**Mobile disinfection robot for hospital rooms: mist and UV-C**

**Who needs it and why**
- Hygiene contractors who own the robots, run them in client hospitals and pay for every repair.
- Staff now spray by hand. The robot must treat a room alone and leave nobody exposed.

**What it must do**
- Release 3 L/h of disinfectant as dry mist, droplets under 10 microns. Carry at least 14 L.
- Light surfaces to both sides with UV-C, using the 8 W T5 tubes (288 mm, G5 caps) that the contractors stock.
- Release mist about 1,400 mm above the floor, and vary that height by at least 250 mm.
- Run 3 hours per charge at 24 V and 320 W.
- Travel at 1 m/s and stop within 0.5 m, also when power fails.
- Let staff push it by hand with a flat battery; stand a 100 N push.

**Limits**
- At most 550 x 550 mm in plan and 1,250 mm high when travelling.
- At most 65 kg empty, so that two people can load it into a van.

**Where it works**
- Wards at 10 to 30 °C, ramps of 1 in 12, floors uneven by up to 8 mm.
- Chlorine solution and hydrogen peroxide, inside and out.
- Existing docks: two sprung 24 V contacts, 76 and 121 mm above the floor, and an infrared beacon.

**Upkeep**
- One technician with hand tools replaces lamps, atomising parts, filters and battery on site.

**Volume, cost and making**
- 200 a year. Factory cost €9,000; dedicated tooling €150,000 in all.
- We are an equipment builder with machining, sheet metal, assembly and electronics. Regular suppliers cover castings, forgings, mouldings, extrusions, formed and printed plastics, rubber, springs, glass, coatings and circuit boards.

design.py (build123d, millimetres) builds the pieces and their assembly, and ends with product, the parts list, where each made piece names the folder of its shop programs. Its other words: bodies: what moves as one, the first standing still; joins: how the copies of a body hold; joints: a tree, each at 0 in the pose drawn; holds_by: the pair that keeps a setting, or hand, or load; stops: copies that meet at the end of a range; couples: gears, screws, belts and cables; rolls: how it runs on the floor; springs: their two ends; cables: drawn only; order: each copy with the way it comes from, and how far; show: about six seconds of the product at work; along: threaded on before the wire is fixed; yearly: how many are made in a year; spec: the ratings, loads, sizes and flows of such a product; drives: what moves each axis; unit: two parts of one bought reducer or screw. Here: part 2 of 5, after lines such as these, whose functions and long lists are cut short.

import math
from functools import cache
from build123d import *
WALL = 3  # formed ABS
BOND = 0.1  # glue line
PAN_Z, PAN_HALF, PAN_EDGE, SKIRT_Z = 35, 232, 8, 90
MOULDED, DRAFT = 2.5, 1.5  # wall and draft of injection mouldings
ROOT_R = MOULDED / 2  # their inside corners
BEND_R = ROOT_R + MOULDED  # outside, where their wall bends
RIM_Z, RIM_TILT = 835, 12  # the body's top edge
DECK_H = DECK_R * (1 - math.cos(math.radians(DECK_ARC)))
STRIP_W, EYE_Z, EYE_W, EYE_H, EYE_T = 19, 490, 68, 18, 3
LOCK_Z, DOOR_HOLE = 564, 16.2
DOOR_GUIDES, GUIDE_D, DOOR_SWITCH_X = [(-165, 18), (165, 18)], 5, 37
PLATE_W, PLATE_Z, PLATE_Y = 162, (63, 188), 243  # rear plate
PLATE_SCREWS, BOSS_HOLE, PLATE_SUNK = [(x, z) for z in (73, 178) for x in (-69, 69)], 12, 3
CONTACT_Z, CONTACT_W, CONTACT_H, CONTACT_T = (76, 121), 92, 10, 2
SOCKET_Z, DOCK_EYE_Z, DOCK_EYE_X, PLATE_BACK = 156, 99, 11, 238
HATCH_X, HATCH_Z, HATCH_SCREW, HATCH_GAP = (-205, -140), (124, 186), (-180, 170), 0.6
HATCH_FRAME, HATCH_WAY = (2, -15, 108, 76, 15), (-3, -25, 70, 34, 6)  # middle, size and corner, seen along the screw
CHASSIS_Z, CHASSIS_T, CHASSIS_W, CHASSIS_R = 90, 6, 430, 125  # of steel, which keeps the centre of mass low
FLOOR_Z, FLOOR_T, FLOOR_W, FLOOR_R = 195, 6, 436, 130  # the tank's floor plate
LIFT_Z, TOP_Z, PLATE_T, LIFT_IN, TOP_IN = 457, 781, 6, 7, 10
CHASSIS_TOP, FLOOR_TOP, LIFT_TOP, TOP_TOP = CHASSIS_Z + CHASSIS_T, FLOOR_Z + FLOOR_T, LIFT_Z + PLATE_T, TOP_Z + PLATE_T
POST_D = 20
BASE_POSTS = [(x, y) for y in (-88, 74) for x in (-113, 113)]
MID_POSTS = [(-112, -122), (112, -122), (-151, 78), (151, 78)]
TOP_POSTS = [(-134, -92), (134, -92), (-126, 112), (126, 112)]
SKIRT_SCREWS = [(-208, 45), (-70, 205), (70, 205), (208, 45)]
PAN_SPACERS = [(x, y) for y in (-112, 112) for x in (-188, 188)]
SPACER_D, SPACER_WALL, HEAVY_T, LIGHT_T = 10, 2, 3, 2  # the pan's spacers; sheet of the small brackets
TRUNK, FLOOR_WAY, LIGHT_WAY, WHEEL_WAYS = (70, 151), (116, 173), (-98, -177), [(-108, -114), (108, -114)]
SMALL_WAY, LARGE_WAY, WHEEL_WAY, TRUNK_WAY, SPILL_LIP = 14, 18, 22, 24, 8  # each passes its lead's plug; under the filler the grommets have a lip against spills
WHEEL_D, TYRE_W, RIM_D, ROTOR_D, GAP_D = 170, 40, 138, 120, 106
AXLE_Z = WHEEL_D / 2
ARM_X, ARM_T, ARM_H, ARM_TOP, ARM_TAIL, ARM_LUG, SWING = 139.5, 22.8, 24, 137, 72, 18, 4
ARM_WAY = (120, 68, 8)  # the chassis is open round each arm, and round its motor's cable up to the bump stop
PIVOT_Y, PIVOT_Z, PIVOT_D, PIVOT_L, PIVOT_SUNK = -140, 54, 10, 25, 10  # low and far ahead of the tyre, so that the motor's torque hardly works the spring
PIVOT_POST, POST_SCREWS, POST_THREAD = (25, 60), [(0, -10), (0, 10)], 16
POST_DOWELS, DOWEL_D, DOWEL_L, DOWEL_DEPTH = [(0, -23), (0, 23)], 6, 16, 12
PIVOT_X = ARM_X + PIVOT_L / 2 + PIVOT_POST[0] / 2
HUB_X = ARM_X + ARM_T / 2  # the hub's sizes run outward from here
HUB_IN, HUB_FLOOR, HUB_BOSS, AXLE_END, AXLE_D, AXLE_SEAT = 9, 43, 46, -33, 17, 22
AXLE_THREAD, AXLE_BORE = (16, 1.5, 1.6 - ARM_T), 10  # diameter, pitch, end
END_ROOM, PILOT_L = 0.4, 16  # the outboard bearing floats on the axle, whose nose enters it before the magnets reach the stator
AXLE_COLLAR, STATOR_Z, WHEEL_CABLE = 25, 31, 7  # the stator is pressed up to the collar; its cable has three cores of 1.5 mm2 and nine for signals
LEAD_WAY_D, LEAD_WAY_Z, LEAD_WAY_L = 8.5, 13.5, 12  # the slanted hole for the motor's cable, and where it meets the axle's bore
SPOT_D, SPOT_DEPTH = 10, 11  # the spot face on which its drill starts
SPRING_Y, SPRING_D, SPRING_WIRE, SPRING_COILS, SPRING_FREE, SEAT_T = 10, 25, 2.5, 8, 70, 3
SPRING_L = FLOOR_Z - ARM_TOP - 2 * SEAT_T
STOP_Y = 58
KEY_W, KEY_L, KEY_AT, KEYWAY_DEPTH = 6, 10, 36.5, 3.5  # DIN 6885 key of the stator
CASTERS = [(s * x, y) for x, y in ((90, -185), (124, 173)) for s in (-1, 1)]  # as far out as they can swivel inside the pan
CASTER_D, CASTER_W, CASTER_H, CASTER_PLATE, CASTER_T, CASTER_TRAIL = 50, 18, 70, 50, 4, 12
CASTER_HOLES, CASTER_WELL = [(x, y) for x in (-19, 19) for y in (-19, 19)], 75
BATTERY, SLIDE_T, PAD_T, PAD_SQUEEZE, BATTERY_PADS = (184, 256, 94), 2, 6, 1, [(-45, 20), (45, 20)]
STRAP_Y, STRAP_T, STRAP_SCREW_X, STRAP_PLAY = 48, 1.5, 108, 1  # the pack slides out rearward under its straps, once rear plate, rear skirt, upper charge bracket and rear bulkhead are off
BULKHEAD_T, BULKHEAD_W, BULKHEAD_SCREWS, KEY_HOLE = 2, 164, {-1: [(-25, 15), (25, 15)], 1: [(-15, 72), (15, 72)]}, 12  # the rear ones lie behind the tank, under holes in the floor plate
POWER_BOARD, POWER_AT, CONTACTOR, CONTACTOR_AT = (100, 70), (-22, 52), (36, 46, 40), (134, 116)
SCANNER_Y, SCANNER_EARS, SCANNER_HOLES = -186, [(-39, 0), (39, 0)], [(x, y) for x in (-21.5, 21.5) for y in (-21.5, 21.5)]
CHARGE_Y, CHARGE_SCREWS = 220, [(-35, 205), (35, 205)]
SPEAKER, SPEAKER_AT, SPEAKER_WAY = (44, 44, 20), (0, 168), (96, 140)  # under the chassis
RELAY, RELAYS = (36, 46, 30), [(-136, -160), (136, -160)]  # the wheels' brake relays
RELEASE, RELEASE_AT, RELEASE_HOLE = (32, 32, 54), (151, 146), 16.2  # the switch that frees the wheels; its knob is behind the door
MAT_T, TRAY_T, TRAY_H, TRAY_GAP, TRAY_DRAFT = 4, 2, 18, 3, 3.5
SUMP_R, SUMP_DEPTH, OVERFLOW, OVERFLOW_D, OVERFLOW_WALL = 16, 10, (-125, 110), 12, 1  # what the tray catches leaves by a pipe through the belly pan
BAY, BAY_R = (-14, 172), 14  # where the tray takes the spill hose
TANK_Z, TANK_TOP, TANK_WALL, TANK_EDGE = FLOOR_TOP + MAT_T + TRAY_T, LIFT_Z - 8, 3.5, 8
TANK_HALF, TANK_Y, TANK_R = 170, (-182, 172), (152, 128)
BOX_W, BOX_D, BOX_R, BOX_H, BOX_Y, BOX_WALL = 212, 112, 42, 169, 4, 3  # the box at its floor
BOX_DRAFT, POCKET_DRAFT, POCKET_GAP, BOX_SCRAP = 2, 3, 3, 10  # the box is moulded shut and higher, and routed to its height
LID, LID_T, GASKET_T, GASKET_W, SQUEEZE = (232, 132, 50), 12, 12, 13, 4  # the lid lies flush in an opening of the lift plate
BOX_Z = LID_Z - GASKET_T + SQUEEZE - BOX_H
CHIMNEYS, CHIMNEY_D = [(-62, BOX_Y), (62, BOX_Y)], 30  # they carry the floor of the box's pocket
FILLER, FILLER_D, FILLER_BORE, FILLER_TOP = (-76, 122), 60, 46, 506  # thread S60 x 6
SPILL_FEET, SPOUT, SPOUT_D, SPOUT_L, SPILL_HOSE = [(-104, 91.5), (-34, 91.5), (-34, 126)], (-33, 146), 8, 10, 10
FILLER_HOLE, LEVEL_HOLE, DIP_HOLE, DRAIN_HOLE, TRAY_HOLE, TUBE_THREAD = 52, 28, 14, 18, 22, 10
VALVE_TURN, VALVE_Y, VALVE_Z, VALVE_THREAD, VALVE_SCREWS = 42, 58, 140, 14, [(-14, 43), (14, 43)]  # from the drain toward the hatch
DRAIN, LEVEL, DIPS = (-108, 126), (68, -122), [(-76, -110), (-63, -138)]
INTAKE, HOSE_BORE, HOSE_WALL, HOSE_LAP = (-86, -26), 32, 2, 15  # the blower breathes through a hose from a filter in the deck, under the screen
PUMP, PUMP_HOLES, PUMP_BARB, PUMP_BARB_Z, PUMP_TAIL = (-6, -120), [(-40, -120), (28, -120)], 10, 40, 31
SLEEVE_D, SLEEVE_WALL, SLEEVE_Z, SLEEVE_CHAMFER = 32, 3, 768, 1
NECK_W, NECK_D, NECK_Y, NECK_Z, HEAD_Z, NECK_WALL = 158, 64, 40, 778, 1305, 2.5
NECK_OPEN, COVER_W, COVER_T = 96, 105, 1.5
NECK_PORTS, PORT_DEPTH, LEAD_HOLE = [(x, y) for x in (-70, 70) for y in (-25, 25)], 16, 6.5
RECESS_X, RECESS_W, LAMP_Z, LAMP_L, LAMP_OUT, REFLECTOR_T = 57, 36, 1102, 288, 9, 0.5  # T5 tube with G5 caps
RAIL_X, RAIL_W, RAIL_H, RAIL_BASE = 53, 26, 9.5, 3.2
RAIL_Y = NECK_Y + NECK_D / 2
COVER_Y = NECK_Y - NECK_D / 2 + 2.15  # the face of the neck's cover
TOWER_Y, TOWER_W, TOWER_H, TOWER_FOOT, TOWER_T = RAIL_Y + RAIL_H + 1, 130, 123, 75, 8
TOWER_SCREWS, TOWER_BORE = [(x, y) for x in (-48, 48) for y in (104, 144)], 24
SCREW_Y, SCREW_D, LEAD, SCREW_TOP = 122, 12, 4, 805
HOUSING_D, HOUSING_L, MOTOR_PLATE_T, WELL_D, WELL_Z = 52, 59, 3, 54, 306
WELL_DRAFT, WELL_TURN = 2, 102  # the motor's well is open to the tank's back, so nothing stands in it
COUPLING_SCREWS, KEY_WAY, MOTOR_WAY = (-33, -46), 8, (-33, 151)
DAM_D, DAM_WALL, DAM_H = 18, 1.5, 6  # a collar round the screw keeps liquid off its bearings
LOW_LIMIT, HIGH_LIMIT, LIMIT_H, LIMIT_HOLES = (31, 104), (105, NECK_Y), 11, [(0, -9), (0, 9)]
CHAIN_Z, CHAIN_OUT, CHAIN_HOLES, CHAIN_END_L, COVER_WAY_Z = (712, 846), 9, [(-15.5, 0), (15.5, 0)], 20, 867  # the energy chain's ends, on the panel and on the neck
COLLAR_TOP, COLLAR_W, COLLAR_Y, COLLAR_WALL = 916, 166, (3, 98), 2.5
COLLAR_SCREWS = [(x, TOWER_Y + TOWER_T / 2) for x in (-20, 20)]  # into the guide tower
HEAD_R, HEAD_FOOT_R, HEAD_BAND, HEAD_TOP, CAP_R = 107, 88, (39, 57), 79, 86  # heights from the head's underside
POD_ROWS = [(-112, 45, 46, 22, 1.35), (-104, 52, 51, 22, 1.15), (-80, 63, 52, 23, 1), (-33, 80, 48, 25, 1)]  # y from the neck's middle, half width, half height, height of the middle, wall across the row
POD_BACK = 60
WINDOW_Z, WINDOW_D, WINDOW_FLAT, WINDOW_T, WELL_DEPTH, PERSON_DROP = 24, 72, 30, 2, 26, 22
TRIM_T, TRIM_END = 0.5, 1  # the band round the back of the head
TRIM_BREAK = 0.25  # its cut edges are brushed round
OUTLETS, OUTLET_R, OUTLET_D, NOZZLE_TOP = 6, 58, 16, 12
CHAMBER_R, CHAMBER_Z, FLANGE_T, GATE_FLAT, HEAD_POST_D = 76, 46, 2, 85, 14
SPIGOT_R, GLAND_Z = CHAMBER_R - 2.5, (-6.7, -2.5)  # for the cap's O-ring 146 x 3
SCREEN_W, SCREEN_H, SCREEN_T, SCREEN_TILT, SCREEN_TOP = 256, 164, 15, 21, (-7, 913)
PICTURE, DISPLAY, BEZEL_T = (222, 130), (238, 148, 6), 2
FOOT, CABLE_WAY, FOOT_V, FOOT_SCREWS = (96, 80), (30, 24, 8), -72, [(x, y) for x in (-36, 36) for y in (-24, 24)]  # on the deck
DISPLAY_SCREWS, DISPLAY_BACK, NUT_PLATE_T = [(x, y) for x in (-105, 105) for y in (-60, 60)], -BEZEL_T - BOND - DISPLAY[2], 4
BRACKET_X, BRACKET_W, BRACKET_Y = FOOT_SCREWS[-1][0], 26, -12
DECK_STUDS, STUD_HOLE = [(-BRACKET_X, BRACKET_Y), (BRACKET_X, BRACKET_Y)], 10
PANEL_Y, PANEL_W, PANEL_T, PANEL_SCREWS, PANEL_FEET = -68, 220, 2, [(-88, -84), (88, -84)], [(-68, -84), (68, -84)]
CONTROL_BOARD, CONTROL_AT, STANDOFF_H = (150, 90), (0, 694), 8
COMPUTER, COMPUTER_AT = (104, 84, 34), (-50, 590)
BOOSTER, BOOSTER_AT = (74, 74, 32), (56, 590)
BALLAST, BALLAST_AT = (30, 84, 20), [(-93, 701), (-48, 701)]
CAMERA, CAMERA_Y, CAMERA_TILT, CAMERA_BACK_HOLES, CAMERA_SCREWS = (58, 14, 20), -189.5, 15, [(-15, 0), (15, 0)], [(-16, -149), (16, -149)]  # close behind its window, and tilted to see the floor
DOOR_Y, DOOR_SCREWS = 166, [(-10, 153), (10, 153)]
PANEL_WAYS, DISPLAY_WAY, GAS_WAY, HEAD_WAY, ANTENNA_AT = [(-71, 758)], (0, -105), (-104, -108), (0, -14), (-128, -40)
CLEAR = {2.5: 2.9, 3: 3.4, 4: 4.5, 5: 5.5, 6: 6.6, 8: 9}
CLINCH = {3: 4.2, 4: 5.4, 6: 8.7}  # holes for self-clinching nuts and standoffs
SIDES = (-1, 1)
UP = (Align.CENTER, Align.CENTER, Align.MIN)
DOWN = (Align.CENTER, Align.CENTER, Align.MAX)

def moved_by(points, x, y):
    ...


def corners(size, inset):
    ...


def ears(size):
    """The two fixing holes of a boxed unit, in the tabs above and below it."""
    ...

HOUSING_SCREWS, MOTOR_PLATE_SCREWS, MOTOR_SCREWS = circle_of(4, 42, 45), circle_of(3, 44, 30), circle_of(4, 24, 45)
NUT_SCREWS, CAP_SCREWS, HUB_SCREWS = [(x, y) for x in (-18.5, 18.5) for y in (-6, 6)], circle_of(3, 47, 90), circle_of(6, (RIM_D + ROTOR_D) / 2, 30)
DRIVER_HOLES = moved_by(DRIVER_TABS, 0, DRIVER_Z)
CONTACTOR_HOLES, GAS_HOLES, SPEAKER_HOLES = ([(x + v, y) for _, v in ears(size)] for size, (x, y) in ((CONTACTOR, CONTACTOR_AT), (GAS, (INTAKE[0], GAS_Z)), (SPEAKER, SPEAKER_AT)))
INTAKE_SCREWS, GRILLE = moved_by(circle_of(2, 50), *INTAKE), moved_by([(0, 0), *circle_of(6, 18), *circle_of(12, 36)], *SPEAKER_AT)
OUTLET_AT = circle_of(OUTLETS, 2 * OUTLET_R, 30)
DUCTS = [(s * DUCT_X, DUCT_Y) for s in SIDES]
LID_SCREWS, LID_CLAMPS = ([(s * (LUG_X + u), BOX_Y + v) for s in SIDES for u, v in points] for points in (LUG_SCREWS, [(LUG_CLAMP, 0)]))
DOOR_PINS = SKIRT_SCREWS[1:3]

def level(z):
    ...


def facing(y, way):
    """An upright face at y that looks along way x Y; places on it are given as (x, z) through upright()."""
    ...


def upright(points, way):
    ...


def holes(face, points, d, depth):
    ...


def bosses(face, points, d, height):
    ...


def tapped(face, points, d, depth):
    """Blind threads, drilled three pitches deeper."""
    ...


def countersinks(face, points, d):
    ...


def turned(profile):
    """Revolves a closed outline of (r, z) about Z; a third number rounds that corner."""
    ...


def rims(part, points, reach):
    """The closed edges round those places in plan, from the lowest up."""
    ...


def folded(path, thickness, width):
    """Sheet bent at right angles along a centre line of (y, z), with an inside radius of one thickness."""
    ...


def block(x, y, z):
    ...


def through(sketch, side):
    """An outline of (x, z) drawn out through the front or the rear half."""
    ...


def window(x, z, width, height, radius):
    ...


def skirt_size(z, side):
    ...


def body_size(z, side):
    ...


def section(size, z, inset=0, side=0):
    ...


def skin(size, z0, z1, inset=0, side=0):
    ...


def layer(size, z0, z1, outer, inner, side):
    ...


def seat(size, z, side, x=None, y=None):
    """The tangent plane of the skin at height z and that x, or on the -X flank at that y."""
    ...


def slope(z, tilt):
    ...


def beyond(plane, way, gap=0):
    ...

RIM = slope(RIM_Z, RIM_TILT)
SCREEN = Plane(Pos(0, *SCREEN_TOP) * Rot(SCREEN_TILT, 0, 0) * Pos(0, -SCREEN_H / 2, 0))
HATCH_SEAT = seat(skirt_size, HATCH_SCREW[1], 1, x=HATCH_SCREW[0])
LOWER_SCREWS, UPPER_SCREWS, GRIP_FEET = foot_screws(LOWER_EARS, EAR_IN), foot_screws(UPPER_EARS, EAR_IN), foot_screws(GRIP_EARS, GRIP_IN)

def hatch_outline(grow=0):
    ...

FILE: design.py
def make_rear_plate():
    face = facing(PLATE_Y, 1)
    with BuildPart() as plate:
        extrude(face * window(0, sum(PLATE_Z) / 2, PLATE_W, PLATE_Z[1] - PLATE_Z[0], 5), -12)
        add(skin(skirt_size, 50, 200, -BOND, 1), mode=Mode.SUBTRACT)
        extrude(face * window(0, SKIRT_Z + 43, 96, 80, 6), PLATE_BACK - PLATE_Y)  # flat pad for the socket and the dock receiver
        bosses(facing(CHARGE_Y, 1), upright(PLATE_SCREWS, 1), 10, PLATE_Y - CHARGE_Y)
        holes(face, upright(PLATE_SCREWS, 1), CLEAR[4], PLATE_Y - CHARGE_Y)
        holes(face, upright(PLATE_SCREWS, 1), 8.2, PLATE_SUNK)
        for z in CONTACT_Z:
            extrude(face * window(0, z, CONTACT_W + 0.4, CONTACT_H + 0.4, CONTACT_H / 2 - 0.8), -1, mode=Mode.SUBTRACT)
        holes(face, [(0, z) for z in CONTACT_Z] + [(s * DOCK_EYE_X, DOCK_EYE_Z) for s in SIDES], 6, 8)
        holes(face, [(0, SOCKET_Z)], 16.4, 8)
    return plate.part


def make_charge_contact():
    with BuildPart() as contact:
        extrude(window(0, 0, CONTACT_W, CONTACT_H, CONTACT_H / 2 - 1), CONTACT_T)
    return contact.part


def make_drain_hatch():
    edge = seat(skirt_size, HATCH_SCREW[1], 1, x=HATCH_X[0] + HATCH_GAP + BOND)
    with BuildPart() as hatch:
        add(layer(skirt_size, 110, 200, 0, WALL, 1) & through(hatch_outline(-HATCH_GAP), 1))
        add(beyond(Plane(edge.origin, z_dir=edge.x_dir), 1), mode=Mode.SUBTRACT)  # its edge on the flank is square to the wall
        holes(HATCH_SEAT.offset(1), [(0, 0)], CLEAR[4], 6)
    return hatch.part


def make_hatch_frame():
    with BuildPart() as frame:
        extrude(HATCH_SEAT * window(*HATCH_FRAME), -30)
        extrude(HATCH_SEAT * window(*HATCH_WAY), -30, mode=Mode.SUBTRACT)
        add(layer(skirt_size, 110, 200, WALL + BOND, 2 * WALL, 1), mode=Mode.INTERSECT)
        bosses(HATCH_SEAT.offset(-14), [(0, 0)], 10, 9.5)
        holes(HATCH_SEAT, [(0, 0)], 5, 14)
    return frame.part


# ---------------------------------------------------------------- collar and screen
def neck_outline(gap):
    """The room that the neck and its rails sweep."""
    with BuildSketch() as outline:
        with Locations((0, NECK_Y)):
            RectangleRounded(NECK_W + 2 * gap, NECK_D + 2 * gap, 3 + gap)
        with Locations(*[(s * RAIL_X, RAIL_Y + RAIL_H / 2) for s in SIDES]):
            Rectangle(RAIL_W + 2 * gap, RAIL_H + 2 * gap)
    return outline.sketch


def collar_outline(inset):
    return window(0, sum(COLLAR_Y) / 2, COLLAR_W - 2 * inset, COLLAR_Y[1] - COLLAR_Y[0] - 2 * inset, 6 - inset)


def make_collar():
    with BuildPart() as collar:
        extrude(level(850) * collar_outline(0), COLLAR_TOP - 850)
        fillet(collar.edges().group_by(Axis.Z)[-1], 1.5)
        extrude(level(850) * collar_outline(COLLAR_WALL), COLLAR_TOP - 850 - COLLAR_WALL, mode=Mode.SUBTRACT)
        extrude(level(850) * neck_outline(1.2), COLLAR_TOP - 850, mode=Mode.SUBTRACT)
        bosses(level(TOP_TOP + TOWER_H), COLLAR_SCREWS, 12, COLLAR_TOP - TOP_TOP - TOWER_H - 1)
        holes(level(COLLAR_TOP), COLLAR_SCREWS, CLEAR[4], COLLAR_TOP - TOP_TOP - TOWER_H)
        countersinks(level(COLLAR_TOP), COLLAR_SCREWS, 4)
        add(beyond(RIM.offset(DECK_H + BOND), -1), mode=Mode.SUBTRACT)
    return collar.part


def make_wiper():
    with BuildPart() as wiper:
        extrude(collar_outline(0.5), 2)
        extrude(neck_outline(0.1), 2, mode=Mode.SUBTRACT)
        add(block((1 - NECK_OPEN / 2, NECK_OPEN / 2 - 1), (COLLAR_Y[0] + 2, COVER_Y - 0.1), (0, 2)))  # tongues on the neck's cover and into the rails
        add([block((s * RAIL_X - 7.5, s * RAIL_X + 7.5), (RAIL_Y + RAIL_BASE + 0.3, RAIL_Y + RAIL_H + 1), (0, 2)) for s in SIDES])
        holes(level(2), COLLAR_SCREWS, 9, 2)
    return wiper.part


DECK_FACE = Plane(SCREEN.location.inverse() * RIM.offset(DECK_H + BOND).location * Pos(0, FOOT_V))  # under the screen's foot, seen from the screen


def screen_body(inset):
    with BuildPart(mode=Mode.PRIVATE) as foot:
        extrude(level(5 - SCREEN_T) * window(0, DECK_FACE.origin.Y, FOOT[0] - 2 * inset, FOOT[1] - 2 * inset, 10 - inset), -45, taper=DRAFT)
        add(beyond(DECK_FACE.offset(inset), -1), mode=Mode.SUBTRACT)
        fillet(foot.faces().filter_by(DECK_FACE)[0].edges(), BEND_R - inset)
    with BuildPart() as body:
        extrude(level(-BEZEL_T) * window(0, 0, SCREEN_W - 2 * inset, SCREEN_H - 2 * inset, 9 - inset), BEZEL_T - SCREEN_T + inset, taper=DRAFT)
        fillet(body.faces().sort_by(Axis.Z)[0].edges(), 5 - inset)
        add(foot.part)
        fillet(body.faces().filter_by(Axis.Z).sort_by(Axis.Z)[0].inner_wires()[0].edges(), ROOT_R + inset)
    return body.part


def display_bosses(inset):
    """Cored bosses that carry the display; inset 0 is their inside face."""
    height = DISPLAY_BACK - inset + SCREEN_T
    return [Solid.make_cone(3.4 + MOULDED - inset, 3.2 + MOULDED - inset, height, Plane((x, y, -SCREEN_T))) for x, y in DISPLAY_SCREWS]


def make_screen_housing(drilled=True):
    with BuildPart() as housing:
        add(screen_body(0))
        add(screen_body(MOULDED), mode=Mode.SUBTRACT)
        add(display_bosses(0))
        fillet(rims(housing.part, DISPLAY_SCREWS, 8).group_by(Axis.Z)[-2], ROOT_R)
        add(display_bosses(MOULDED), mode=Mode.SUBTRACT)
        holes(level(DISPLAY_BACK), DISPLAY_SCREWS, CLEAR[3], MOULDED)
        extrude(level(-50) * window(0, DECK_FACE.origin.Y, *CABLE_WAY), 35, mode=Mode.SUBTRACT)
        if drilled:
            holes(DECK_FACE.offset(MOULDED), FOOT_SCREWS, CLEAR[4], MOULDED)
    return housing.part


def make_screen_bezel():
    with BuildPart() as bezel:
        extrude(window(0, 0, SCREEN_W, SCREEN_H, 9), BEZEL_T)
        extrude(window(0, 0, *PICTURE, 1), BEZEL_T, mode=Mode.SUBTRACT)
    return bezel.part


UNDER_DECK = RIM.offset(DECK_H - WALL)
DECK_FLANGE, BRACKET_FOOT = [tuple(UNDER_DECK.from_local_coords((0, FOOT_V + v, -HEAVY_T / 2)))[1:] for v in (-34, 38)], TOP_TOP + 1 + HEAVY_T / 2  # on its grommet
DECK_PATH = [*DECK_FLANGE, (DECK_FLANGE[1][0] + (DECK_FLANGE[1][1] - BRACKET_FOOT) * math.tan(math.radians(RIM_TILT)), BRACKET_FOOT), (BRACKET_Y + 8, BRACKET_FOOT)]


def make_deck_bracket():
    with BuildPart() as bracket:
        folded(DECK_PATH, HEAVY_T, BRACKET_W)
        holes(UNDER_DECK, moved_by(FOOT_SCREWS[2:], -BRACKET_X, FOOT_V), CLEAR[4], HEAVY_T)
        holes(level(BRACKET_FOOT + HEAVY_T / 2), [(0, BRACKET_Y)], CLINCH[4], HEAVY_T)
    return bracket.part


def make_deck_stud():
    r, neck = STUD_HOLE / 2 - 1, -PLATE_T - 2.5
    return turned_piece([(0, neck - 5), (2, neck - 5), (r + 0.6, neck - 0.6), (r, neck), (r, 0), (2, 0), (2, 6), (0, 6)])


def make_screen_nut_plate():
    with BuildPart() as plate:
        extrude(window(0, 0, FOOT[0] - 11, FOOT[1] - 18, 6), NUT_PLATE_T)
        extrude(window(0, 0, CABLE_WAY[0] + 8, CABLE_WAY[1] + 8, CABLE_WAY[2]), NUT_PLATE_T, mode=Mode.SUBTRACT)
        holes(level(NUT_PLATE_T), FOOT_SCREWS, 4, NUT_PLATE_T)
    return plate.part


# ---------------------------------------------------------------- head, about the middle of its underside
def head_body(wall):
    low, high = HEAD_BAND
    with BuildSketch(Plane.XZ) as profile:
        with BuildLine():
            Polyline((HEAD_FOOT_R, HEAD_TOP), (-20, HEAD_TOP), (-20, 0), (HEAD_FOOT_R, 0))
            ThreePointArc((HEAD_FOOT_R, 0), (HEAD_R - 5, 17), (HEAD_R, low - 1))
            Line((HEAD_R, low - 1), (HEAD_R, high + 1))
            ThreePointArc((HEAD_R, high + 1), (HEAD_R - 7.5, high + 13), (HEAD_FOOT_R, HEAD_TOP))
        make_face()
        offset(amount=-wall)
        split(bisect_by=Plane.YZ)
    return Solid.revolve(profile.sketch.face(), 360, Axis.Z).rotate(Axis.Z, 90)


def pod_body(wall):
    """The camera's pod; its back leans away from the neck."""
    with BuildPart() as pod:
        add(Solid.make_loft([Wire([Edge.make_ellipse(half - wall * steep, high - wall * steep, Plane((0, y, z), x_dir=(1, 0, 0), z_dir=(0, 1, 0)))]) for y, half, high, z, steep in POD_ROWS]))
        add([beyond(FACE.offset(-wall), 1), beyond(Plane((0, POD_ROWS[-1][0] - 2, 0), z_dir=slope(0, POD_BACK).z_dir).offset(wall), -1)], mode=Mode.SUBTRACT)
    return pod.part


def head_window_outline(grow):
    with BuildSketch() as outline:
        Circle(WINDOW_D / 2 + grow)
        Rectangle(2 * WINDOW_D, 2 * (WINDOW_FLAT + grow), mode=Mode.INTERSECT)
    return outline.sketch


FACE = Plane((0, POD_ROWS[0][0], WINDOW_Z), x_dir=(1, 0, 0), z_dir=(0, -1, 0))
LENS_D, LENS_UP, CAMERA_BACK = 18, 6, WELL_DEPTH + 5
CAMERA_HOLES = [(-14, LENS_UP), (14, LENS_UP)]
SLEEVES = moved_by(DUCTS, 0, -NECK_Y)


HEAD_HOLES = [(NECK_PORTS, CLEAR[5]), (SLEEVES, SLEEVE_D + 1), ([HEAD_WAY], 18), ([(0, 0)], CLEAR[4])]
MOUTH_D, WELL_WALL = 2 * CHAMBER_R + 9, 1.5


def make_head_shell():
    with BuildPart() as head:
        add([head_body(0), pod_body(0)])
        add([head_body(WALL), pod_body(WALL)], mode=Mode.SUBTRACT)
        extrude(FACE * head_window_outline(WELL_WALL + BOND), -WALL, mode=Mode.SUBTRACT)
        holes(level(HEAD_TOP), [(0, 0)], MOUTH_D, WALL)
        for points, d in HEAD_HOLES:
            holes(level(WALL), points, d, WALL)
    return head.part


def make_camera_well():
    with BuildPart() as well:
        extrude(head_window_outline(WELL_WALL), -WELL_DEPTH - 2)
        extrude(head_window_outline(0.2), -WINDOW_T, mode=Mode.SUBTRACT)
        extrude(head_window_outline(-1), -WELL_DEPTH, mode=Mode.SUBTRACT)
        bosses(level(-WELL_DEPTH), CAMERA_HOLES, 7, 7)
        holes(level(6 - WELL_DEPTH), CAMERA_HOLES, 2.3, 8)
        holes(level(-WELL_DEPTH), [(0, LENS_UP)], LENS_D + 1, 2)
        holes(level(-WELL_DEPTH), [(0, -PERSON_DROP)], 8, 2)
    return well.part


def make_head_band():
    with BuildPart() as band:
        add(ring(2 * (HEAD_R + BOND + TRIM_T), 2 * (HEAD_R + BOND), 0, HEAD_BAND[1] - HEAD_BAND[0] - 1))
        add(block((-120, 120), (-120, TRIM_END), (-1, 30)), mode=Mode.SUBTRACT)
        fillet(band.faces().sort_by(SortBy.AREA)[-1].edges(), TRIM_BREAK)
    return band.part


def make_head_window():
    with BuildPart() as pane:
        extrude(head_window_outline(0), WINDOW_T)
        holes(level(WINDOW_T), [(0, -PERSON_DROP)], 10.4, WINDOW_T)
    return pane.part


def make_mist_chamber():
    floor, top = CHAMBER_Z + MOULDED, HEAD_TOP + FLANGE_T
    step = top + GLAND_Z[0]
    with BuildPart() as chamber:
        turned([(0, top - MOULDED), (3.6, top - MOULDED, ROOT_R), (5, CHAMBER_Z), (CHAMBER_R - 12, CHAMBER_Z, BEND_R), (CHAMBER_R + 0.2, CHAMBER_Z + 12, BEND_R),
                (CHAMBER_R + 0.5, step - MOULDED - 1, ROOT_R), (CHAMBER_R + 2.3, step - MOULDED + 1, BEND_R), (CHAMBER_R + MOULDED, HEAD_TOP, ROOT_R), (CAP_R, HEAD_TOP), (CAP_R, top),
                (CHAMBER_R + 1, top), (CHAMBER_R, HEAD_TOP), (CHAMBER_R - 0.1, step, ROOT_R), (CHAMBER_R - 2, step), (CHAMBER_R - 2.3, CHAMBER_Z + 13, ROOT_R),
                (CHAMBER_R - 13, floor, ROOT_R), (7.5, floor, ROOT_R), (6, top), (0, top)])
        with Locations(*[(x, y, CHAMBER_Z) for x, y in SLEEVES]):
            Cone(SLEEVE_D / 2 + 2.2, SLEEVE_D / 2 + 2.4, 12, align=DOWN)
            Cone(SLEEVE_D / 2 + 0.25, SLEEVE_D / 2 + 0.05, 12, align=DOWN, mode=Mode.SUBTRACT)
        fillet(rims(chamber.part, SLEEVES, SLEEVE_D / 2 + MOULDED).group_by(Axis.Z)[-1], ROOT_R)
        holes(level(floor), SLEEVES, SLEEVE_D - 2 * SLEEVE_WALL, MOULDED)
        holes(level(top), [(0, 0)], CLEAR[4], MOULDED)
        add(beyond(facing(GATE_FLAT, 1), 1), mode=Mode.SUBTRACT)
    return chamber.part


def make_head_post():
    return round_post(CHAMBER_Z - WALL, HEAD_POST_D, 4, 13)


def nozzles(grow, foot, top):
    return [Solid.make_cone(OUTLET_D / 2 + grow + (top - foot) / 3, OUTLET_D / 2 + grow, top - foot, Plane((x, y, foot))) for x, y in OUTLET_AT]


def make_mist_cap():
    with BuildPart() as cap:
        turned([(0, 1.2), (4.2, 1.2, 0.4), (4.2, 0), (6.7, 0), (7, 4.5, ROOT_R), (20, 4.5), (SPIGOT_R - 2.6, 2.8, ROOT_R), (SPIGOT_R - 2.2, GLAND_Z[0] + 0.3), (SPIGOT_R - 0.05, GLAND_Z[0] + 0.3),
                (SPIGOT_R + 0.05, GLAND_Z[1], ROOT_R), (CHAMBER_R - 0.7, GLAND_Z[1]), (CHAMBER_R - 0.5, 2.6, ROOT_R), (CAP_R - 6, 2.4), (CAP_R - 3.2, 1.4, ROOT_R), (CAP_R - 3, 0),
                (CAP_R, 0), (CAP_R, FLANGE_T), (CAP_R - 1.5, 3.5), (CAP_R - 6, 5), (20, 7), (0, 7)])
        add(nozzles(MOULDED, 4.2, NOZZLE_TOP))
        fillet(cap.edges(Select.NEW), ROOT_R)
        add(nozzles(0, 2, NOZZLE_TOP - 2), mode=Mode.SUBTRACT)
        holes(level(NOZZLE_TOP), OUTLET_AT, OUTLET_D, 2)
        holes(level(7), [(0, 0)], CLEAR[4], 7)
        holes(level(7), [(0, 0)], 9.4, 3)
        add(beyond(facing(GATE_FLAT, 1), 1), mode=Mode.SUBTRACT)
    return cap.part


# ---------------------------------------------------------------- frame
def mirrored_y(points):
    return points + [(x, -y) for x, y in points]


PIVOT_POSTS = [(s * PIVOT_X, PIVOT_Y) for s in SIDES]
PIVOT_SCREWS, PIVOT_DOWELS = ([p for at in PIVOT_POSTS for p in moved_by(points, *at)] for points in (POST_SCREWS, POST_DOWELS))
RELAY_SCREWS = [p for at in RELAYS for p in moved_by(ears(RELAY), *at)]
CASTER_SCREWS = [p for x, y in CASTERS for p in moved_by(CASTER_HOLES, x, y)]
STRAP_SCREWS = [(i * STRAP_SCREW_X, j * STRAP_Y) for i in SIDES for j in SIDES]
BULKHEAD_Y = BATTERY[1] / 2 + PAD_T - PAD_SQUEEZE
BULKHEAD_FEET = [(x, side * (BULKHEAD_Y + y)) for side in SIDES for x, y in BULKHEAD_SCREWS[side]]
SPRINGS = [(s * ARM_X, SPRING_Y) for s in SIDES]
STOPS = [(s * ARM_X, STOP_Y) for s in SIDES]
VALVE = Pos(*DRAIN) * Rot(0, 0, VALVE_TURN)
VALVE_FEET = [tuple(round(c, 1) for c in (VALVE * Pos(x, y)).position)[:2] for x, y in VALVE_SCREWS]
LOW_LIMIT_SCREWS, HIGH_LIMIT_SCREWS = moved_by(LIMIT_HOLES, *LOW_LIMIT), moved_by(LIMIT_HOLES, *HIGH_LIMIT)


def sump_outline(grow):
    """The tray's sump, under the tank's drain and out to the gap round the tank."""
    with BuildSketch() as outline:
        SlotCenterPoint([(a + b) / 2 for a, b in zip(DRAIN, OVERFLOW)], DRAIN, 2 * (SUMP_R + grow))
    return outline.sketch


def lid_outline(grow):
    return window(0, BOX_Y, LID[0] + 2 * grow, LID[1] + 2 * grow, LID[2] + grow)


def make_chassis_plate():
    face = level(CHASSIS_T)
    with BuildPart() as plate:
        with BuildSketch():
            RectangleRounded(CHASSIS_W, CHASSIS_W, CHASSIS_R)
            with Locations(*[(s * (HUB_X + 45), 0) for s in SIDES]):
                RectangleRounded(90, WHEEL_D + 22, 8, mode=Mode.SUBTRACT)
            with Locations(*[(s * ARM_X, 0) for s in SIDES]):
                RectangleRounded(*ARM_WAY, mode=Mode.SUBTRACT)
            with Locations(*[(s * (ARM_X + 15), -50) for s in SIDES]):
                RectangleRounded(60, 60, 8, mode=Mode.SUBTRACT)
            with Locations((0, SCANNER_Y - 11)):
                RectangleRounded(58, 80, 3, mode=Mode.SUBTRACT)
        extrude(amount=CHASSIS_T)
        holes(face, PIVOT_SCREWS + BASE_POSTS, CLEAR[6], CHASSIS_T)
        holes(face, PIVOT_DOWELS, DOWEL_D, CHASSIS_T)
        holes(face, CASTER_SCREWS + STRAP_SCREWS + BULKHEAD_FEET + PAN_SPACERS, 5, CHASSIS_T)
        holes(face, moved_by(SCANNER_EARS, 0, SCANNER_Y) + RELAY_SCREWS + CONTACTOR_HOLES + DOOR_PINS, 4, CHASSIS_T)
        holes(face, WHEEL_WAYS, WHEEL_WAY, CHASSIS_T)
        holes(face, [OVERFLOW], OVERFLOW_D + 4, CHASSIS_T)
        holes(face, SPEAKER_HOLES, 3, CHASSIS_T)
        holes(face, [SPEAKER_WAY], SMALL_WAY, CHASSIS_T)
    return plate.part


def make_scanner_plate():
    with BuildPart() as plate:
        extrude(window(0, 0, 94, 56, 6), LIGHT_T)
        holes(level(LIGHT_T), SCANNER_HOLES, CLEAR[2.5], LIGHT_T)
        holes(level(LIGHT_T), SCANNER_EARS, CLEAR[4], LIGHT_T)
        holes(level(LIGHT_T), [(0, 0)], 20, LIGHT_T)
    return plate.part

def make_floor_plate():
    face = level(FLOOR_T)
    with BuildPart() as plate:
        extrude(window(0, 0, FLOOR_W, FLOOR_W, FLOOR_R), FLOOR_T)
        holes(face, BASE_POSTS + MID_POSTS, CLEAR[6], FLOOR_T)
        holes(face, mirrored_y(SKIRT_SCREWS) + VALVE_FEET + SPRINGS + STOPS, 4, FLOOR_T)
        holes(face, CHARGE_SCREWS, CLEAR[4], FLOOR_T)
        holes(face, BULKHEAD_FEET[2:], KEY_HOLE, FLOOR_T)
        holes(face, [RELEASE_AT], RELEASE_HOLE, FLOOR_T)
        extrude(sump_outline(TRAY_T + 2), FLOOR_T, mode=Mode.SUBTRACT)
        holes(face, [FLOOR_WAY], TRUNK_WAY, FLOOR_T)
        holes(face, [LIGHT_WAY], SMALL_WAY, FLOOR_T)
    return plate.part


def body_outline(z, inset):
    """A frame plate's outline, which keeps clear of both shells."""
    return Face(section(body_size, z, inset)).moved(Pos(0, 0, -z))


def make_lift_plate():
    face = level(PLATE_T)
    with BuildPart() as plate:
        extrude(body_outline(LIFT_TOP, LIFT_IN), PLATE_T, dir=(0, 0, 1))
        extrude(lid_outline(0.5), PLATE_T, mode=Mode.SUBTRACT)
        holes(face, MID_POSTS + TOP_POSTS, CLEAR[6], PLATE_T)
        holes(face, moved_by(HOUSING_SCREWS, 0, SCREW_Y), CLEAR[4], PLATE_T)
        holes(face, LID_CLAMPS, 5, PLATE_T)
        holes(face, LOWER_SCREWS + PANEL_FEET + PUMP_HOLES + CAMERA_SCREWS + DOOR_SCREWS + DOOR_GUIDES, 4, PLATE_T)
        holes(face, LOW_LIMIT_SCREWS, 3, PLATE_T)
        holes(face, SPILL_FEET, CLEAR[3], PLATE_T)
        holes(face, [(0, SCREW_Y)], DAM_D + 2 * BOND, PLATE_T)
        holes(face, DIPS, 26, PLATE_T)  # the tank's fittings have 5 all round
        holes(face, [LEVEL], 42, PLATE_T)
        holes(face, [FILLER], FILLER_D + 10, PLATE_T)
        holes(face, [TRUNK, MOTOR_WAY], TRUNK_WAY, PLATE_T)
    return plate.part


def make_top_plate():
    face = level(PLATE_T)
    with BuildPart() as plate:
        extrude(body_outline(TOP_TOP, TOP_IN), PLATE_T, dir=(0, 0, 1))
        extrude(neck_outline(2), PLATE_T, mode=Mode.SUBTRACT)
        for opening in (window(0, -8, 44, 44, 8), window(0, -152, 110, 28, 12), window(85, -32, 56, 56, 12)):
            extrude(opening, PLATE_T, mode=Mode.SUBTRACT)
        holes(face, TOP_POSTS, CLEAR[6], PLATE_T)
        holes(face, PANEL_SCREWS, CLEAR[4], PLATE_T)
        holes(face, DECK_STUDS, STUD_HOLE, PLATE_T)
        holes(face, UPPER_SCREWS + GRIP_FEET + TOWER_SCREWS, 4, PLATE_T)
        holes(face, LID_CLAMPS, CLEAR[5], PLATE_T)
        holes(face, [INTAKE], HOSE_BORE + 2 * HOSE_WALL + 2, PLATE_T)
        holes(face, INTAKE_SCREWS, CLEAR[3], PLATE_T)
        holes(face, [GAS_WAY], SMALL_WAY, PLATE_T)
        holes(face, HIGH_LIMIT_SCREWS, 3, PLATE_T)
        holes(face, [(0, SCREW_Y)], 54, PLATE_T)
        holes(face, [DISPLAY_WAY], LARGE_WAY, PLATE_T)
    return plate.part


def round_post(length, across=POST_D, d=6, depth=16):
    with BuildPart() as post:
        Cylinder(across / 2, length, align=UP)
        for face in (level(length), -Plane.XY):
            tapped(face, [(0, 0)], d, depth)
    return post.part


def make_base_post():
    return round_post(FLOOR_Z - CHASSIS_TOP)


def make_middle_post():
    return round_post(LIFT_Z - FLOOR_TOP)


def make_top_post():
    return round_post(TOP_Z - LIFT_TOP)


def make_pivot_post():
    """It hangs under the chassis; two dowels set the wheel's direction."""
    length = CHASSIS_Z - PIVOT_Z + ARM_H / 2
    with BuildPart() as post:
        Box(*PIVOT_POST, length, align=DOWN)
        tapped(Plane.XY, POST_SCREWS, 6, POST_THREAD)
        holes(Plane.XY, POST_DOWELS, DOWEL_D, DOWEL_DEPTH)
        for d, depth in ((PIVOT_D, PIVOT_SUNK), (8, PIVOT_POST[0])):  # the shoulder, not the thread, takes the bending
            holes(Plane.YZ.offset(PIVOT_POST[0] / 2), [(0, PIVOT_Z - CHASSIS_Z)], d, depth)
    return post.part


def make_pan_spacer():
    with BuildPart() as spacer:
        Cylinder(SPACER_D / 2, CHASSIS_Z - PAN_Z - WALL, align=UP)
        Cylinder(SPACER_D / 2 - SPACER_WALL, CHASSIS_Z - PAN_Z - WALL, align=UP, mode=Mode.SUBTRACT)
    return spacer.part


# Centre lines (y, z) of the bent brackets
STRAP_PATH = [(s * x, z) for s, order in ((-1, 1), (1, -1)) for x, z in [(STRAP_SCREW_X + 9, STRAP_T / 2), (BATTERY[0] / 2 + 1.5, STRAP_T / 2), (BATTERY[0] / 2 + 1.5, SLIDE_T + BATTERY[2] + STRAP_PLAY + STRAP_T / 2)][::order]]
BULKHEAD_PATH = {side: [(BULKHEAD_SCREWS[side][0][1] + 7, BULKHEAD_T / 2), (BULKHEAD_T / 2, BULKHEAD_T / 2), (BULKHEAD_T / 2, BATTERY[2])] for side in SIDES}
CHARGE_PATH = [(-26, -HEAVY_T / 2), (-HEAVY_T / 2, -HEAVY_T / 2), (-HEAVY_T / 2, PLATE_SCREWS[-1][1] - 9 - FLOOR_Z)]
PANEL_PATH = [(-26, PANEL_T / 2), (PANEL_T / 2, PANEL_T / 2), (PANEL_T / 2, TOP_Z - LIFT_TOP - PANEL_T / 2), (-26, TOP_Z - LIFT_TOP - PANEL_T / 2)]
EYE = Plane(facing(CAMERA_Y, -1).location * Pos(0, EYE_Z) * Rot(CAMERA_TILT, 0, 0)).offset(-CAMERA[2])  # the depth camera's back
CAMERA_LEG = [tuple(EYE.from_local_coords((0, v, -LIGHT_T / 2)) - Vector(0, 0, LIFT_TOP))[1:] for v in (0, 8)]
CAMERA_PATH = [(CAMERA_SCREWS[0][1] + 7, LIGHT_T / 2), (CAMERA_LEG[0][0] + (CAMERA_LEG[0][1] - LIGHT_T / 2) * math.tan(math.radians(CAMERA_TILT)), LIGHT_T / 2), CAMERA_LEG[1]]
DOOR_PATH = [(-19, HEAVY_T / 2), (-HEAVY_T / 2, HEAVY_T / 2), (-HEAVY_T / 2, LOCK_Z + 14 - LIFT_TOP)]
VALVE_PATH = [(-24, -LIGHT_T / 2), (-LIGHT_T / 2, -LIGHT_T / 2), (-LIGHT_T / 2, VALVE_Z - 15 - FLOOR_Z)]
REFLECTOR_PATH = [(-RECESS_W / 2 + 1, 17), (-RECESS_W / 2 + 1, REFLECTOR_T / 2), (RECESS_W / 2 - 1, REFLECTOR_T / 2), (RECESS_W / 2 - 1, 17)]
POWER_HOLES = moved_by(corners(POWER_BOARD, 5), *POWER_AT)
CONTROL_HOLES = moved_by(corners(CONTROL_BOARD, 5) + [(0, j * (CONTROL_BOARD[1] / 2 - 5)) for j in SIDES], *CONTROL_AT)
FRONT_UNITS = [(COMPUTER, COMPUTER_AT), (BOOSTER, BOOSTER_AT)]
REAR_UNITS = [(BALLAST, at) for at in BALLAST_AT]
PANEL_CHAIN_HOLES, NECK_CHAIN_HOLES = (moved_by(CHAIN_HOLES, 0, z) for z in CHAIN_Z)


def unit_holes(units):
    return [p for size, at in units for p in moved_by(ears(size), *at)]


def make_battery_slide():
    with BuildPart() as slide:
        extrude(window(0, 0, BATTERY[0] - 18, BATTERY[1], 6), SLIDE_T)
    return slide.part


def make_battery_strap():
    with BuildPart() as strap:
        folded(STRAP_PATH, STRAP_T, 22)
        holes(level(STRAP_T), [(0, s * STRAP_SCREW_X) for s in SIDES], CLEAR[5], STRAP_T)
    return strap.part


def bulkhead(side, nuts, d):
    with BuildPart() as wall:
        folded(BULKHEAD_PATH[side], BULKHEAD_T, BULKHEAD_W)
        holes(level(BULKHEAD_T), BULKHEAD_SCREWS[side], CLEAR[5], BULKHEAD_T)
        holes(facing(BULKHEAD_T, 1), upright(nuts, 1), CLINCH[d], BULKHEAD_T)
    return wall.part


def make_front_bulkhead():
    return bulkhead(-1, DRIVER_HOLES, 4)


def make_rear_bulkhead():
    return bulkhead(1, POWER_HOLES, 3)


def make_charge_bracket():
    """One hangs under the chassis; the other, under the floor plate, is screwed from above and comes off for the battery."""
    with BuildPart() as bracket:
        folded(CHARGE_PATH, HEAVY_T, PLATE_W - 4)
        holes(Plane.XY, moved_by(DOOR_PINS, 0, -CHARGE_Y), CLEAR[4], HEAVY_T)
        holes(Plane.XY, moved_by(CHARGE_SCREWS, 0, -CHARGE_Y), 4, HEAVY_T)
        holes(Plane.XY, moved_by(BULKHEAD_FEET[2:], 0, -CHARGE_Y), CLEAR[6], HEAVY_T)  # room for the tips of the bulkhead's screws
        holes(facing(0, 1), upright(moved_by(PLATE_SCREWS[2:], 0, -FLOOR_Z), 1), CLINCH[4], HEAVY_T)
    return bracket.part


def make_electronics_panel():
    face, height = facing(0, -1), TOP_Z - LIFT_TOP
    with BuildPart() as panel:
        folded(PANEL_PATH, PANEL_T, PANEL_W)
        holes(level(PANEL_T), moved_by(PANEL_FEET, 0, -PANEL_Y), CLEAR[4], PANEL_T)
        holes(level(height), moved_by(PANEL_FEET, 0, -PANEL_Y), 11, PANEL_T)  # for the driver of the screws in its foot
        holes(level(height), moved_by(PANEL_SCREWS, 0, -PANEL_Y), CLINCH[4], PANEL_T)
        holes(face, moved_by(CONTROL_HOLES + unit_holes(FRONT_UNITS + REAR_UNITS) + PANEL_CHAIN_HOLES, 0, -LIFT_TOP), CLINCH[3], PANEL_T)
        extrude(face * window(0, 40, 190, 50, 12), -PANEL_T, mode=Mode.SUBTRACT)
        holes(face, moved_by(PANEL_WAYS, 0, -LIFT_TOP), LARGE_WAY, PANEL_T)
    return panel.part


def make_camera_bracket():
    with BuildPart() as bracket:
        folded(CAMERA_PATH, LIGHT_T, 46)
        holes(level(LIGHT_T), CAMERA_SCREWS, CLEAR[4], LIGHT_T)
        holes(Plane(Pos(0, 0, -LIFT_TOP) * EYE.location), CAMERA_BACK_HOLES, CLEAR[3], LIGHT_T)
    return bracket.part


def make_valve_bracket():
    with BuildPart() as bracket:
        folded(VALVE_PATH, LIGHT_T, 44)
        holes(Plane.XY, moved_by(VALVE_SCREWS, 0, -VALVE_Y), CLEAR[4], LIGHT_T)
        holes(facing(0, 1), [(0, VALVE_Z - FLOOR_Z)], VALVE_THREAD + 0.4, LIGHT_T)
    return bracket.part


def make_door_bracket():
    with BuildPart() as bracket:
        folded(DOOR_PATH, HEAVY_T, 36)
        holes(level(HEAVY_T), moved_by(DOOR_SCREWS, 0, -DOOR_Y), CLEAR[4], HEAVY_T)
        holes(facing(0, 1), [(0, LOCK_Z - LIFT_TOP)], CLINCH[6], HEAVY_T)
    return bracket.part


# ---------------------------------------------------------------- suspension and hub motors
AXLE_AT = (-PIVOT_Y, AXLE_Z - PIVOT_Z)  # on the arm, from its pivot


def arm_outline():
    """A beam that rises from the pivot to the axle, a column through the chassis, and a tail that carries the spring and meets the stops."""
    (u, v), h, top, tail = AXLE_AT, ARM_H / 2, ARM_TOP - PIVOT_Z, ARM_TAIL - PIVOT_Y
    with BuildSketch() as outline:
        Polygon((-h, -h), (h, -h), (u - ARM_LUG, v - ARM_LUG), (u + ARM_LUG, v - ARM_LUG), (u + ARM_LUG, top - ARM_H), (tail, top - ARM_H), (tail, top), (u - 10, top), (u - ARM_H, v + 8), (0, h), (-h, h), align=None)
        fillet([p for p in outline.vertices() if p.X < tail - 1], 9)
        fillet(outline.vertices().group_by(Axis.X)[-1], 2)
    return outline.sketch


def make_swing_arm():
    with BuildPart() as arm:
        extrude(arm_outline(), ARM_T)
        holes(level(ARM_T), [(0, 0)], PIVOT_D + 2, ARM_T)
        holes(level(ARM_T), [AXLE_AT], AXLE_D, ARM_T)
        holes(facing(AXLE_AT[1] - ARM_LUG, -1), [(AXLE_AT[0], ARM_T / 2)], 6, ARM_LUG)
        tapped(facing(ARM_TOP - PIVOT_Z, 1), upright([(SPRING_Y - PIVOT_Y, ARM_T / 2)], 1), 4, 10)
    return arm.part


SEAT_PROFILE = [(CLEAR[4] / 2, 0), (SPRING_D / 2, 0), (SPRING_D / 2, SEAT_T), (9.5, SEAT_T), (9.5, 9), (8.5, 10), (CLEAR[4] / 2, 10)]
AXLE_FLAT = (-ARM_T + 4, -4, AXLE_D / 2 - 1)  # from, to, height
LEAD_WAY = Plane((0, 0, LEAD_WAY_Z), x_dir=(1, 0, 0), z_dir=(0, 1, 1))
SHOULDER_Z, NOSE_Z = HUB_FLOOR - END_ROOM, HUB_FLOOR + 10 + PILOT_L
AXLE_PROFILE = [(AXLE_BORE / 2, AXLE_END), (7, AXLE_END), (8, AXLE_END + 1), (8, -ARM_T + 4), (AXLE_D / 2 - 0.01, -ARM_T + 4.5), (AXLE_D / 2 - 0.01, 15), (AXLE_COLLAR / 2, 15), (AXLE_COLLAR / 2, STATOR_Z),
                (AXLE_SEAT / 2, STATOR_Z), (AXLE_SEAT / 2, SHOULDER_Z - 0.5), (AXLE_SEAT / 2 - 0.5, SHOULDER_Z), (AXLE_D / 2 - 0.01, SHOULDER_Z), (AXLE_D / 2 - 0.01, NOSE_Z - 1), (AXLE_D / 2 - 1, NOSE_Z),
                (0, NOSE_Z), (0, LEAD_WAY_Z + 4), (AXLE_BORE / 2, LEAD_WAY_Z + 4)]
RACE_SEAT = 34.98 / 2  # N7 for the 6003's outer ring
HUB_PROFILE = [(ROTOR_D / 2 + 0.5, HUB_IN), (RIM_D / 2 - 0.5, HUB_IN), (RIM_D / 2, HUB_IN + 0.5), (RIM_D / 2, HUB_IN + TYRE_W - 1), (RIM_D / 2 - 1, HUB_IN + TYRE_W), (HUB_BOSS / 2, HUB_IN + TYRE_W), (HUB_BOSS / 2, NOSE_Z + 3), (HUB_BOSS / 2 - 1, NOSE_Z + 4),
               (0, NOSE_Z + 4), (0, NOSE_Z + 1), (15, NOSE_Z + 1), (15, HUB_FLOOR + 10), (RACE_SEAT, HUB_FLOOR + 10), (RACE_SEAT, HUB_FLOOR + 0.5), (18, HUB_FLOOR), (ROTOR_D / 2, HUB_FLOOR), (ROTOR_D / 2, HUB_IN + 0.5)]
COVER_PROFILE = [(15, 3), (RIM_D / 2 - 0.5, 3), (RIM_D / 2, 3.5), (RIM_D / 2, HUB_IN), (ROTOR_D / 2 - 0.02, HUB_IN), (ROTOR_D / 2 - 0.02, 11), (ROTOR_D / 2 - 0.5, 11.5), (HUB_BOSS / 2, 11.5), (HUB_BOSS / 2, 15), (18, 15), (RACE_SEAT, 14.5), (RACE_SEAT, 5), (15, 5)]
SPACER_PROFILE = [(8.55, 0), (11, 0), (11, 5), (8.55, 5)]


def turned_piece(profile):
    with BuildPart() as piece:
        turned(profile)
    return piece.part


def make_spring_seat():
    return turned_piece(SEAT_PROFILE)


def make_axle_spacer():
    return turned_piece(SPACER_PROFILE)


def make_wheel_axle():
    with BuildPart() as axle:
        turned(AXLE_PROFILE)
        add(block((-10, 10), (-10, -AXLE_FLAT[2]), AXLE_FLAT[:2]), mode=Mode.SUBTRACT)
        holes(LEAD_WAY.offset(LEAD_WAY_L + SPOT_DEPTH), [(0, 0)], SPOT_D, SPOT_DEPTH)
        holes(LEAD_WAY.offset(LEAD_WAY_L), [(0, 0)], LEAD_WAY_D, LEAD_WAY_L)
        add(make_stator_key(), mode=Mode.SUBTRACT)
    return axle.part


def make_axle_bush():
    bore, r = WHEEL_CABLE / 2 + 0.1, AXLE_BORE / 2 - 0.02
    return turned_piece([(bore, -1), (r + 1.5, -1), (r + 1.5, 0), (r, 0), (r, 8), (bore, 8)])


def make_stator_key():
    with BuildPart() as key:
        with BuildSketch(facing(KEYWAY_DEPTH - AXLE_SEAT / 2, -1)) as outline:
            with Locations((0, KEY_AT)):
                SlotOverall(KEY_L, KEY_W, rotation=90)
        extrude(outline.sketch, KEY_W)
    return key.part


def make_wheel_hub():
    with BuildPart() as hub:
        turned(HUB_PROFILE)
        tapped(-level(HUB_IN), HUB_SCREWS, 3, 8)
    return hub.part


def make_hub_cover():
    with BuildPart() as cover:
        turned(COVER_PROFILE)
        holes(level(HUB_IN), HUB_SCREWS, CLEAR[3], HUB_IN)
        countersinks(-level(3), HUB_SCREWS, 3)
    return cover.part


def ring(outside, bore, z0, z1):
    return turned_piece([(bore / 2, z0), (outside / 2, z0), (outside / 2, z1), (bore / 2, z1)])


def make_tyre():
    with BuildPart() as tyre:
        add(ring(WHEEL_D, RIM_D + 0.04, HUB_IN, HUB_IN + TYRE_W))
        fillet([e for e in tyre.edges().filter_by(GeomType.CIRCLE) if e.radius > RIM_D / 2 + 1], 8)
    return tyre.part


def make_wheel_stator():
    bore = AXLE_SEAT / 2 - 0.015
    with BuildPart() as stator:
        turned([(bore, STATOR_Z + 0.5), (bore + 0.5, STATOR_Z), (34, STATOR_Z), (34, 19), (GAP_D / 2 - 0.6, 19), (GAP_D / 2 - 0.6, 37), (34, 37), (34, 36), (17, 36), (17, 42), (bore, 42)])
        with PolarLocations(45, 27):  # coils
            with Locations((0, 0, 28)):
                Box(13, 7, 25)
        add(block((-KEY_W / 2 - 0.01, KEY_W / 2 + 0.01), (-AXLE_SEAT / 2 - 2.8, 0), (20, 44)), mode=Mode.SUBTRACT)
    return stator.part


def make_suspension_spring():
    return ring(SPRING_D, SPRING_D - 2 * SPRING_WIRE, 0, SPRING_L)


def make_pivot_bush():
    return turned_piece([(PIVOT_D / 2 + 0.02, -1), (9, -1), (9, 0), (PIVOT_D / 2 + 1.01, 0), (PIVOT_D / 2 + 1.01, 9), (PIVOT_D / 2 + 0.02, 9)])


def make_pivot_screw():
    end = -PIVOT_L - PIVOT_SUNK
    with BuildPart() as pin:
        turned([(0, end - 13), (4, end - 13), (4, end), (PIVOT_D / 2 - 0.01, end), (PIVOT_D / 2 - 0.01, 0), (8, 0), (8, 7), (0, 7)])
        with BuildSketch(level(7)):
            RegularPolygon(2.5, 6, major_radius=False)
        extrude(amount=-4, mode=Mode.SUBTRACT)
    return pin.part


STOP_RISE = (STOP_Y + 4 - PIVOT_Y) * math.tan(math.radians(SWING))
BUMP_L, DROOP_L = round(FLOOR_Z - ARM_TOP - STOP_RISE), round(ARM_TOP - ARM_H - CHASSIS_TOP - STOP_RISE)


def make_bump_stop():
    return turned_piece([(0, -BUMP_L), (5, -BUMP_L), (9, 12 - BUMP_L), (9, 0), (2, 0), (2, FLOOR_T), (0, FLOOR_T)])


def make_caster_block():
    with BuildPart() as riser:
        Box(CASTER_PLATE, CASTER_PLATE, CHASSIS_Z - CASTER_H, align=UP)
        holes(level(CHASSIS_Z - CASTER_H), CASTER_HOLES, CLEAR[5], CHASSIS_Z - CASTER_H)
    return riser.part


def make_caster_plate():
    with BuildPart() as plate:
        extrude(level(-CASTER_T) * window(0, 0, CASTER_PLATE, CASTER_PLATE, 5), CASTER_T)
        bosses(level(-9), [(0, 0)], 38, 6)
        holes(Plane.XY, CASTER_HOLES, CLEAR[5], CASTER_T)
        bosses(level(-15), [(0, 0)], 12, 6)  # king pin, riveted under the race
        bosses(level(-18), [(0, 0)], 20, 3)
    return plate.part


def make_caster_fork():
    axle, leg = CASTER_D / 2 - CASTER_H, CASTER_W / 2 + 3
    with BuildPart() as fork:
        bosses(level(-14.95), [(0, 0)], 38, 5.9)
        for s in SIDES:
            with BuildSketch(Plane.YZ.offset(s * leg)):
                Polygon((-13, -13), (13, -13), (CASTER_TRAIL + 8, axle), (CASTER_TRAIL, axle - 8), (CASTER_TRAIL - 8, axle - 3), align=None)
            extrude(amount=1.25, both=True)
        holes(Plane.XY, [(0, 0)], 12.1, 16)
        bosses(Plane.YZ.offset(-leg - 2), [(CASTER_TRAIL, axle)], 6, 2 * leg + 4)
    return fork.part


def make_caster_wheel():
    with BuildPart() as wheel:
        add(ring(CASTER_D, 16, -CASTER_W / 2, CASTER_W / 2))
        fillet([e for e in wheel.edges().filter_by(GeomType.CIRCLE) if e.radius > 20], 5)
        add(ring(16, 6.1, -CASTER_W / 2 - 1.6, CASTER_W / 2 + 1.6))
    return wheel.part


# ---------------------------------------------------------------- tank and mist unit
@cache
def tank_outline(inset, tray=False):
    """The tank in plan, notched for the posts and the cable trunk, with round lips on the notches. The tray runs on under the trunk's notch, and has a bay."""
    lip = TANK_EDGE + 3
    with BuildSketch() as outline:
        with Locations((0, sum(TANK_Y) / 2)):
            Rectangle(2 * TANK_HALF, TANK_Y[1] - TANK_Y[0])
        for end, radius in zip(TANK_Y, TANK_R):
            fillet([v for v in outline.vertices() if abs(v.Y - end) < 0.01], radius)
        for x, y in MID_POSTS:
            with Locations(Pos(x, y) * Rot(0, 0, math.degrees(math.atan2(y if y < 0 else y / 3, x))) * Pos(20, 0)):
                SlotCenterToCenter(40, POST_D + 16, mode=Mode.SUBTRACT)
        if tray:
            with Locations(BAY):
                Circle(BAY_R)
            fillet([v for v in outline.vertices() if abs(abs(v.X - BAY[0]) - BAY_R) < 0.01 and v.Y > 0], lip + 3)
        else:
            with Locations(Pos(*TRUNK) * Rot(0, 0, 80) * Pos(20, 0)):
                SlotCenterToCenter(40, 44, mode=Mode.SUBTRACT)
    return Face(outline.sketch.face().outer_wire().offset_2d(-lip).offset_2d(lip - inset))


def edges_at(part, z):
    return [e for e in part.edges() if all(abs((e @ t).Z - z) < 0.01 for t in (0, 0.5, 1))]


@cache
def tank_body(inset):
    """Every core of its mould has draft: the pocket for the atomising box, the chimneys under it, and the lift motor's well."""
    top, floor, well_floor, gap = TANK_TOP - inset, BOX_Z - inset, WELL_Z - inset, POCKET_GAP + inset
    with BuildSketch(level(well_floor)) as well_plan:
        with Locations(Pos(0, SCREW_Y) * Rot(0, 0, WELL_TURN) * Pos(50, 0)):
            SlotCenterToCenter(100, WELL_D + 2 * inset)
    with BuildPart() as tank:
        extrude(level(TANK_Z + inset) * tank_outline(inset), top - TANK_Z - inset, dir=(0, 0, 1))
        with BuildPart(mode=Mode.SUBTRACT) as well:
            extrude(well_plan.sketch, 200, taper=-WELL_DRAFT)
            fillet(edges_at(well.part, well_floor), 6 + inset)
        fillet([e for e in tank.edges(Select.NEW) if (e @ 0.5).Z < top - 1], TANK_EDGE + 2 - inset)
        with BuildPart(mode=Mode.SUBTRACT) as pocket:
            extrude(level(floor) * window(0, BOX_Y, BOX_W + 2 * gap, BOX_D + 2 * gap, BOX_R + gap), 200, taper=-POCKET_DRAFT)
            fillet(edges_at(pocket.part, floor), 6 + inset)
        with Locations(*[(x, y, TANK_Z) for x, y in CHIMNEYS]):
            Cone(CHIMNEY_D / 2 + inset, CHIMNEY_D / 2 + inset + (BOX_Z - TANK_Z) * math.tan(math.radians(POCKET_DRAFT)), BOX_Z - TANK_Z, align=UP, mode=Mode.SUBTRACT)
        fillet([e for e in edges_at(tank.part, floor) if e.is_closed], 6 - inset)
        fillet(edges_at(tank.part, TANK_Z + inset) + edges_at(tank.part, top), TANK_EDGE - inset)
    return tank.part


def make_tank():
    with BuildPart() as tank:
        add(tank_body(0))
        add(tank_body(TANK_WALL), mode=Mode.SUBTRACT)
        holes(level(TANK_TOP), [FILLER], FILLER_HOLE, TANK_WALL)
        holes(level(TANK_TOP), [LEVEL], LEVEL_HOLE, TANK_WALL)
        holes(level(TANK_TOP), DIPS, DIP_HOLE, TANK_WALL)
        holes(level(TANK_Z + TANK_WALL), [DRAIN], DRAIN_HOLE, TANK_WALL)
    return tank.part


@cache
def tray_body(grow, top=TRAY_H):
    """Inside (grow 0) or outside (grow TRAY_T) of the drip tray; z = 0 is its underside."""
    floor, lean = TRAY_T - grow, math.tan(math.radians(TRAY_DRAFT))
    with BuildPart() as tray:
        loft([level(z) * tank_outline(-TRAY_GAP - grow - (z - TRAY_T) * lean, tray=True) for z in (floor, top)], ruled=True)
        fillet(edges_at(tray.part, floor), 3 + grow)
        extrude(level(floor - SUMP_DEPTH) * sump_outline(grow), SUMP_DEPTH, taper=-TRAY_DRAFT)
        fillet(tray.faces().filter_by(Axis.Z).sort_by(Axis.Z)[1].inner_wires()[0].edges(), 4 - grow)
        fillet(edges_at(tray.part, floor - SUMP_DEPTH), 3 + grow)
    return tray.part


def make_drip_tray():
    with BuildPart() as tray:
        add(tray_body(TRAY_T))
        add(tray_body(0, TRAY_H + 1), mode=Mode.SUBTRACT)
        holes(level(TRAY_T - SUMP_DEPTH), [DRAIN], TRAY_HOLE, TRAY_T)
        holes(level(TRAY_T - SUMP_DEPTH), [OVERFLOW], OVERFLOW_D + BOND, TRAY_T)
    return tray.part
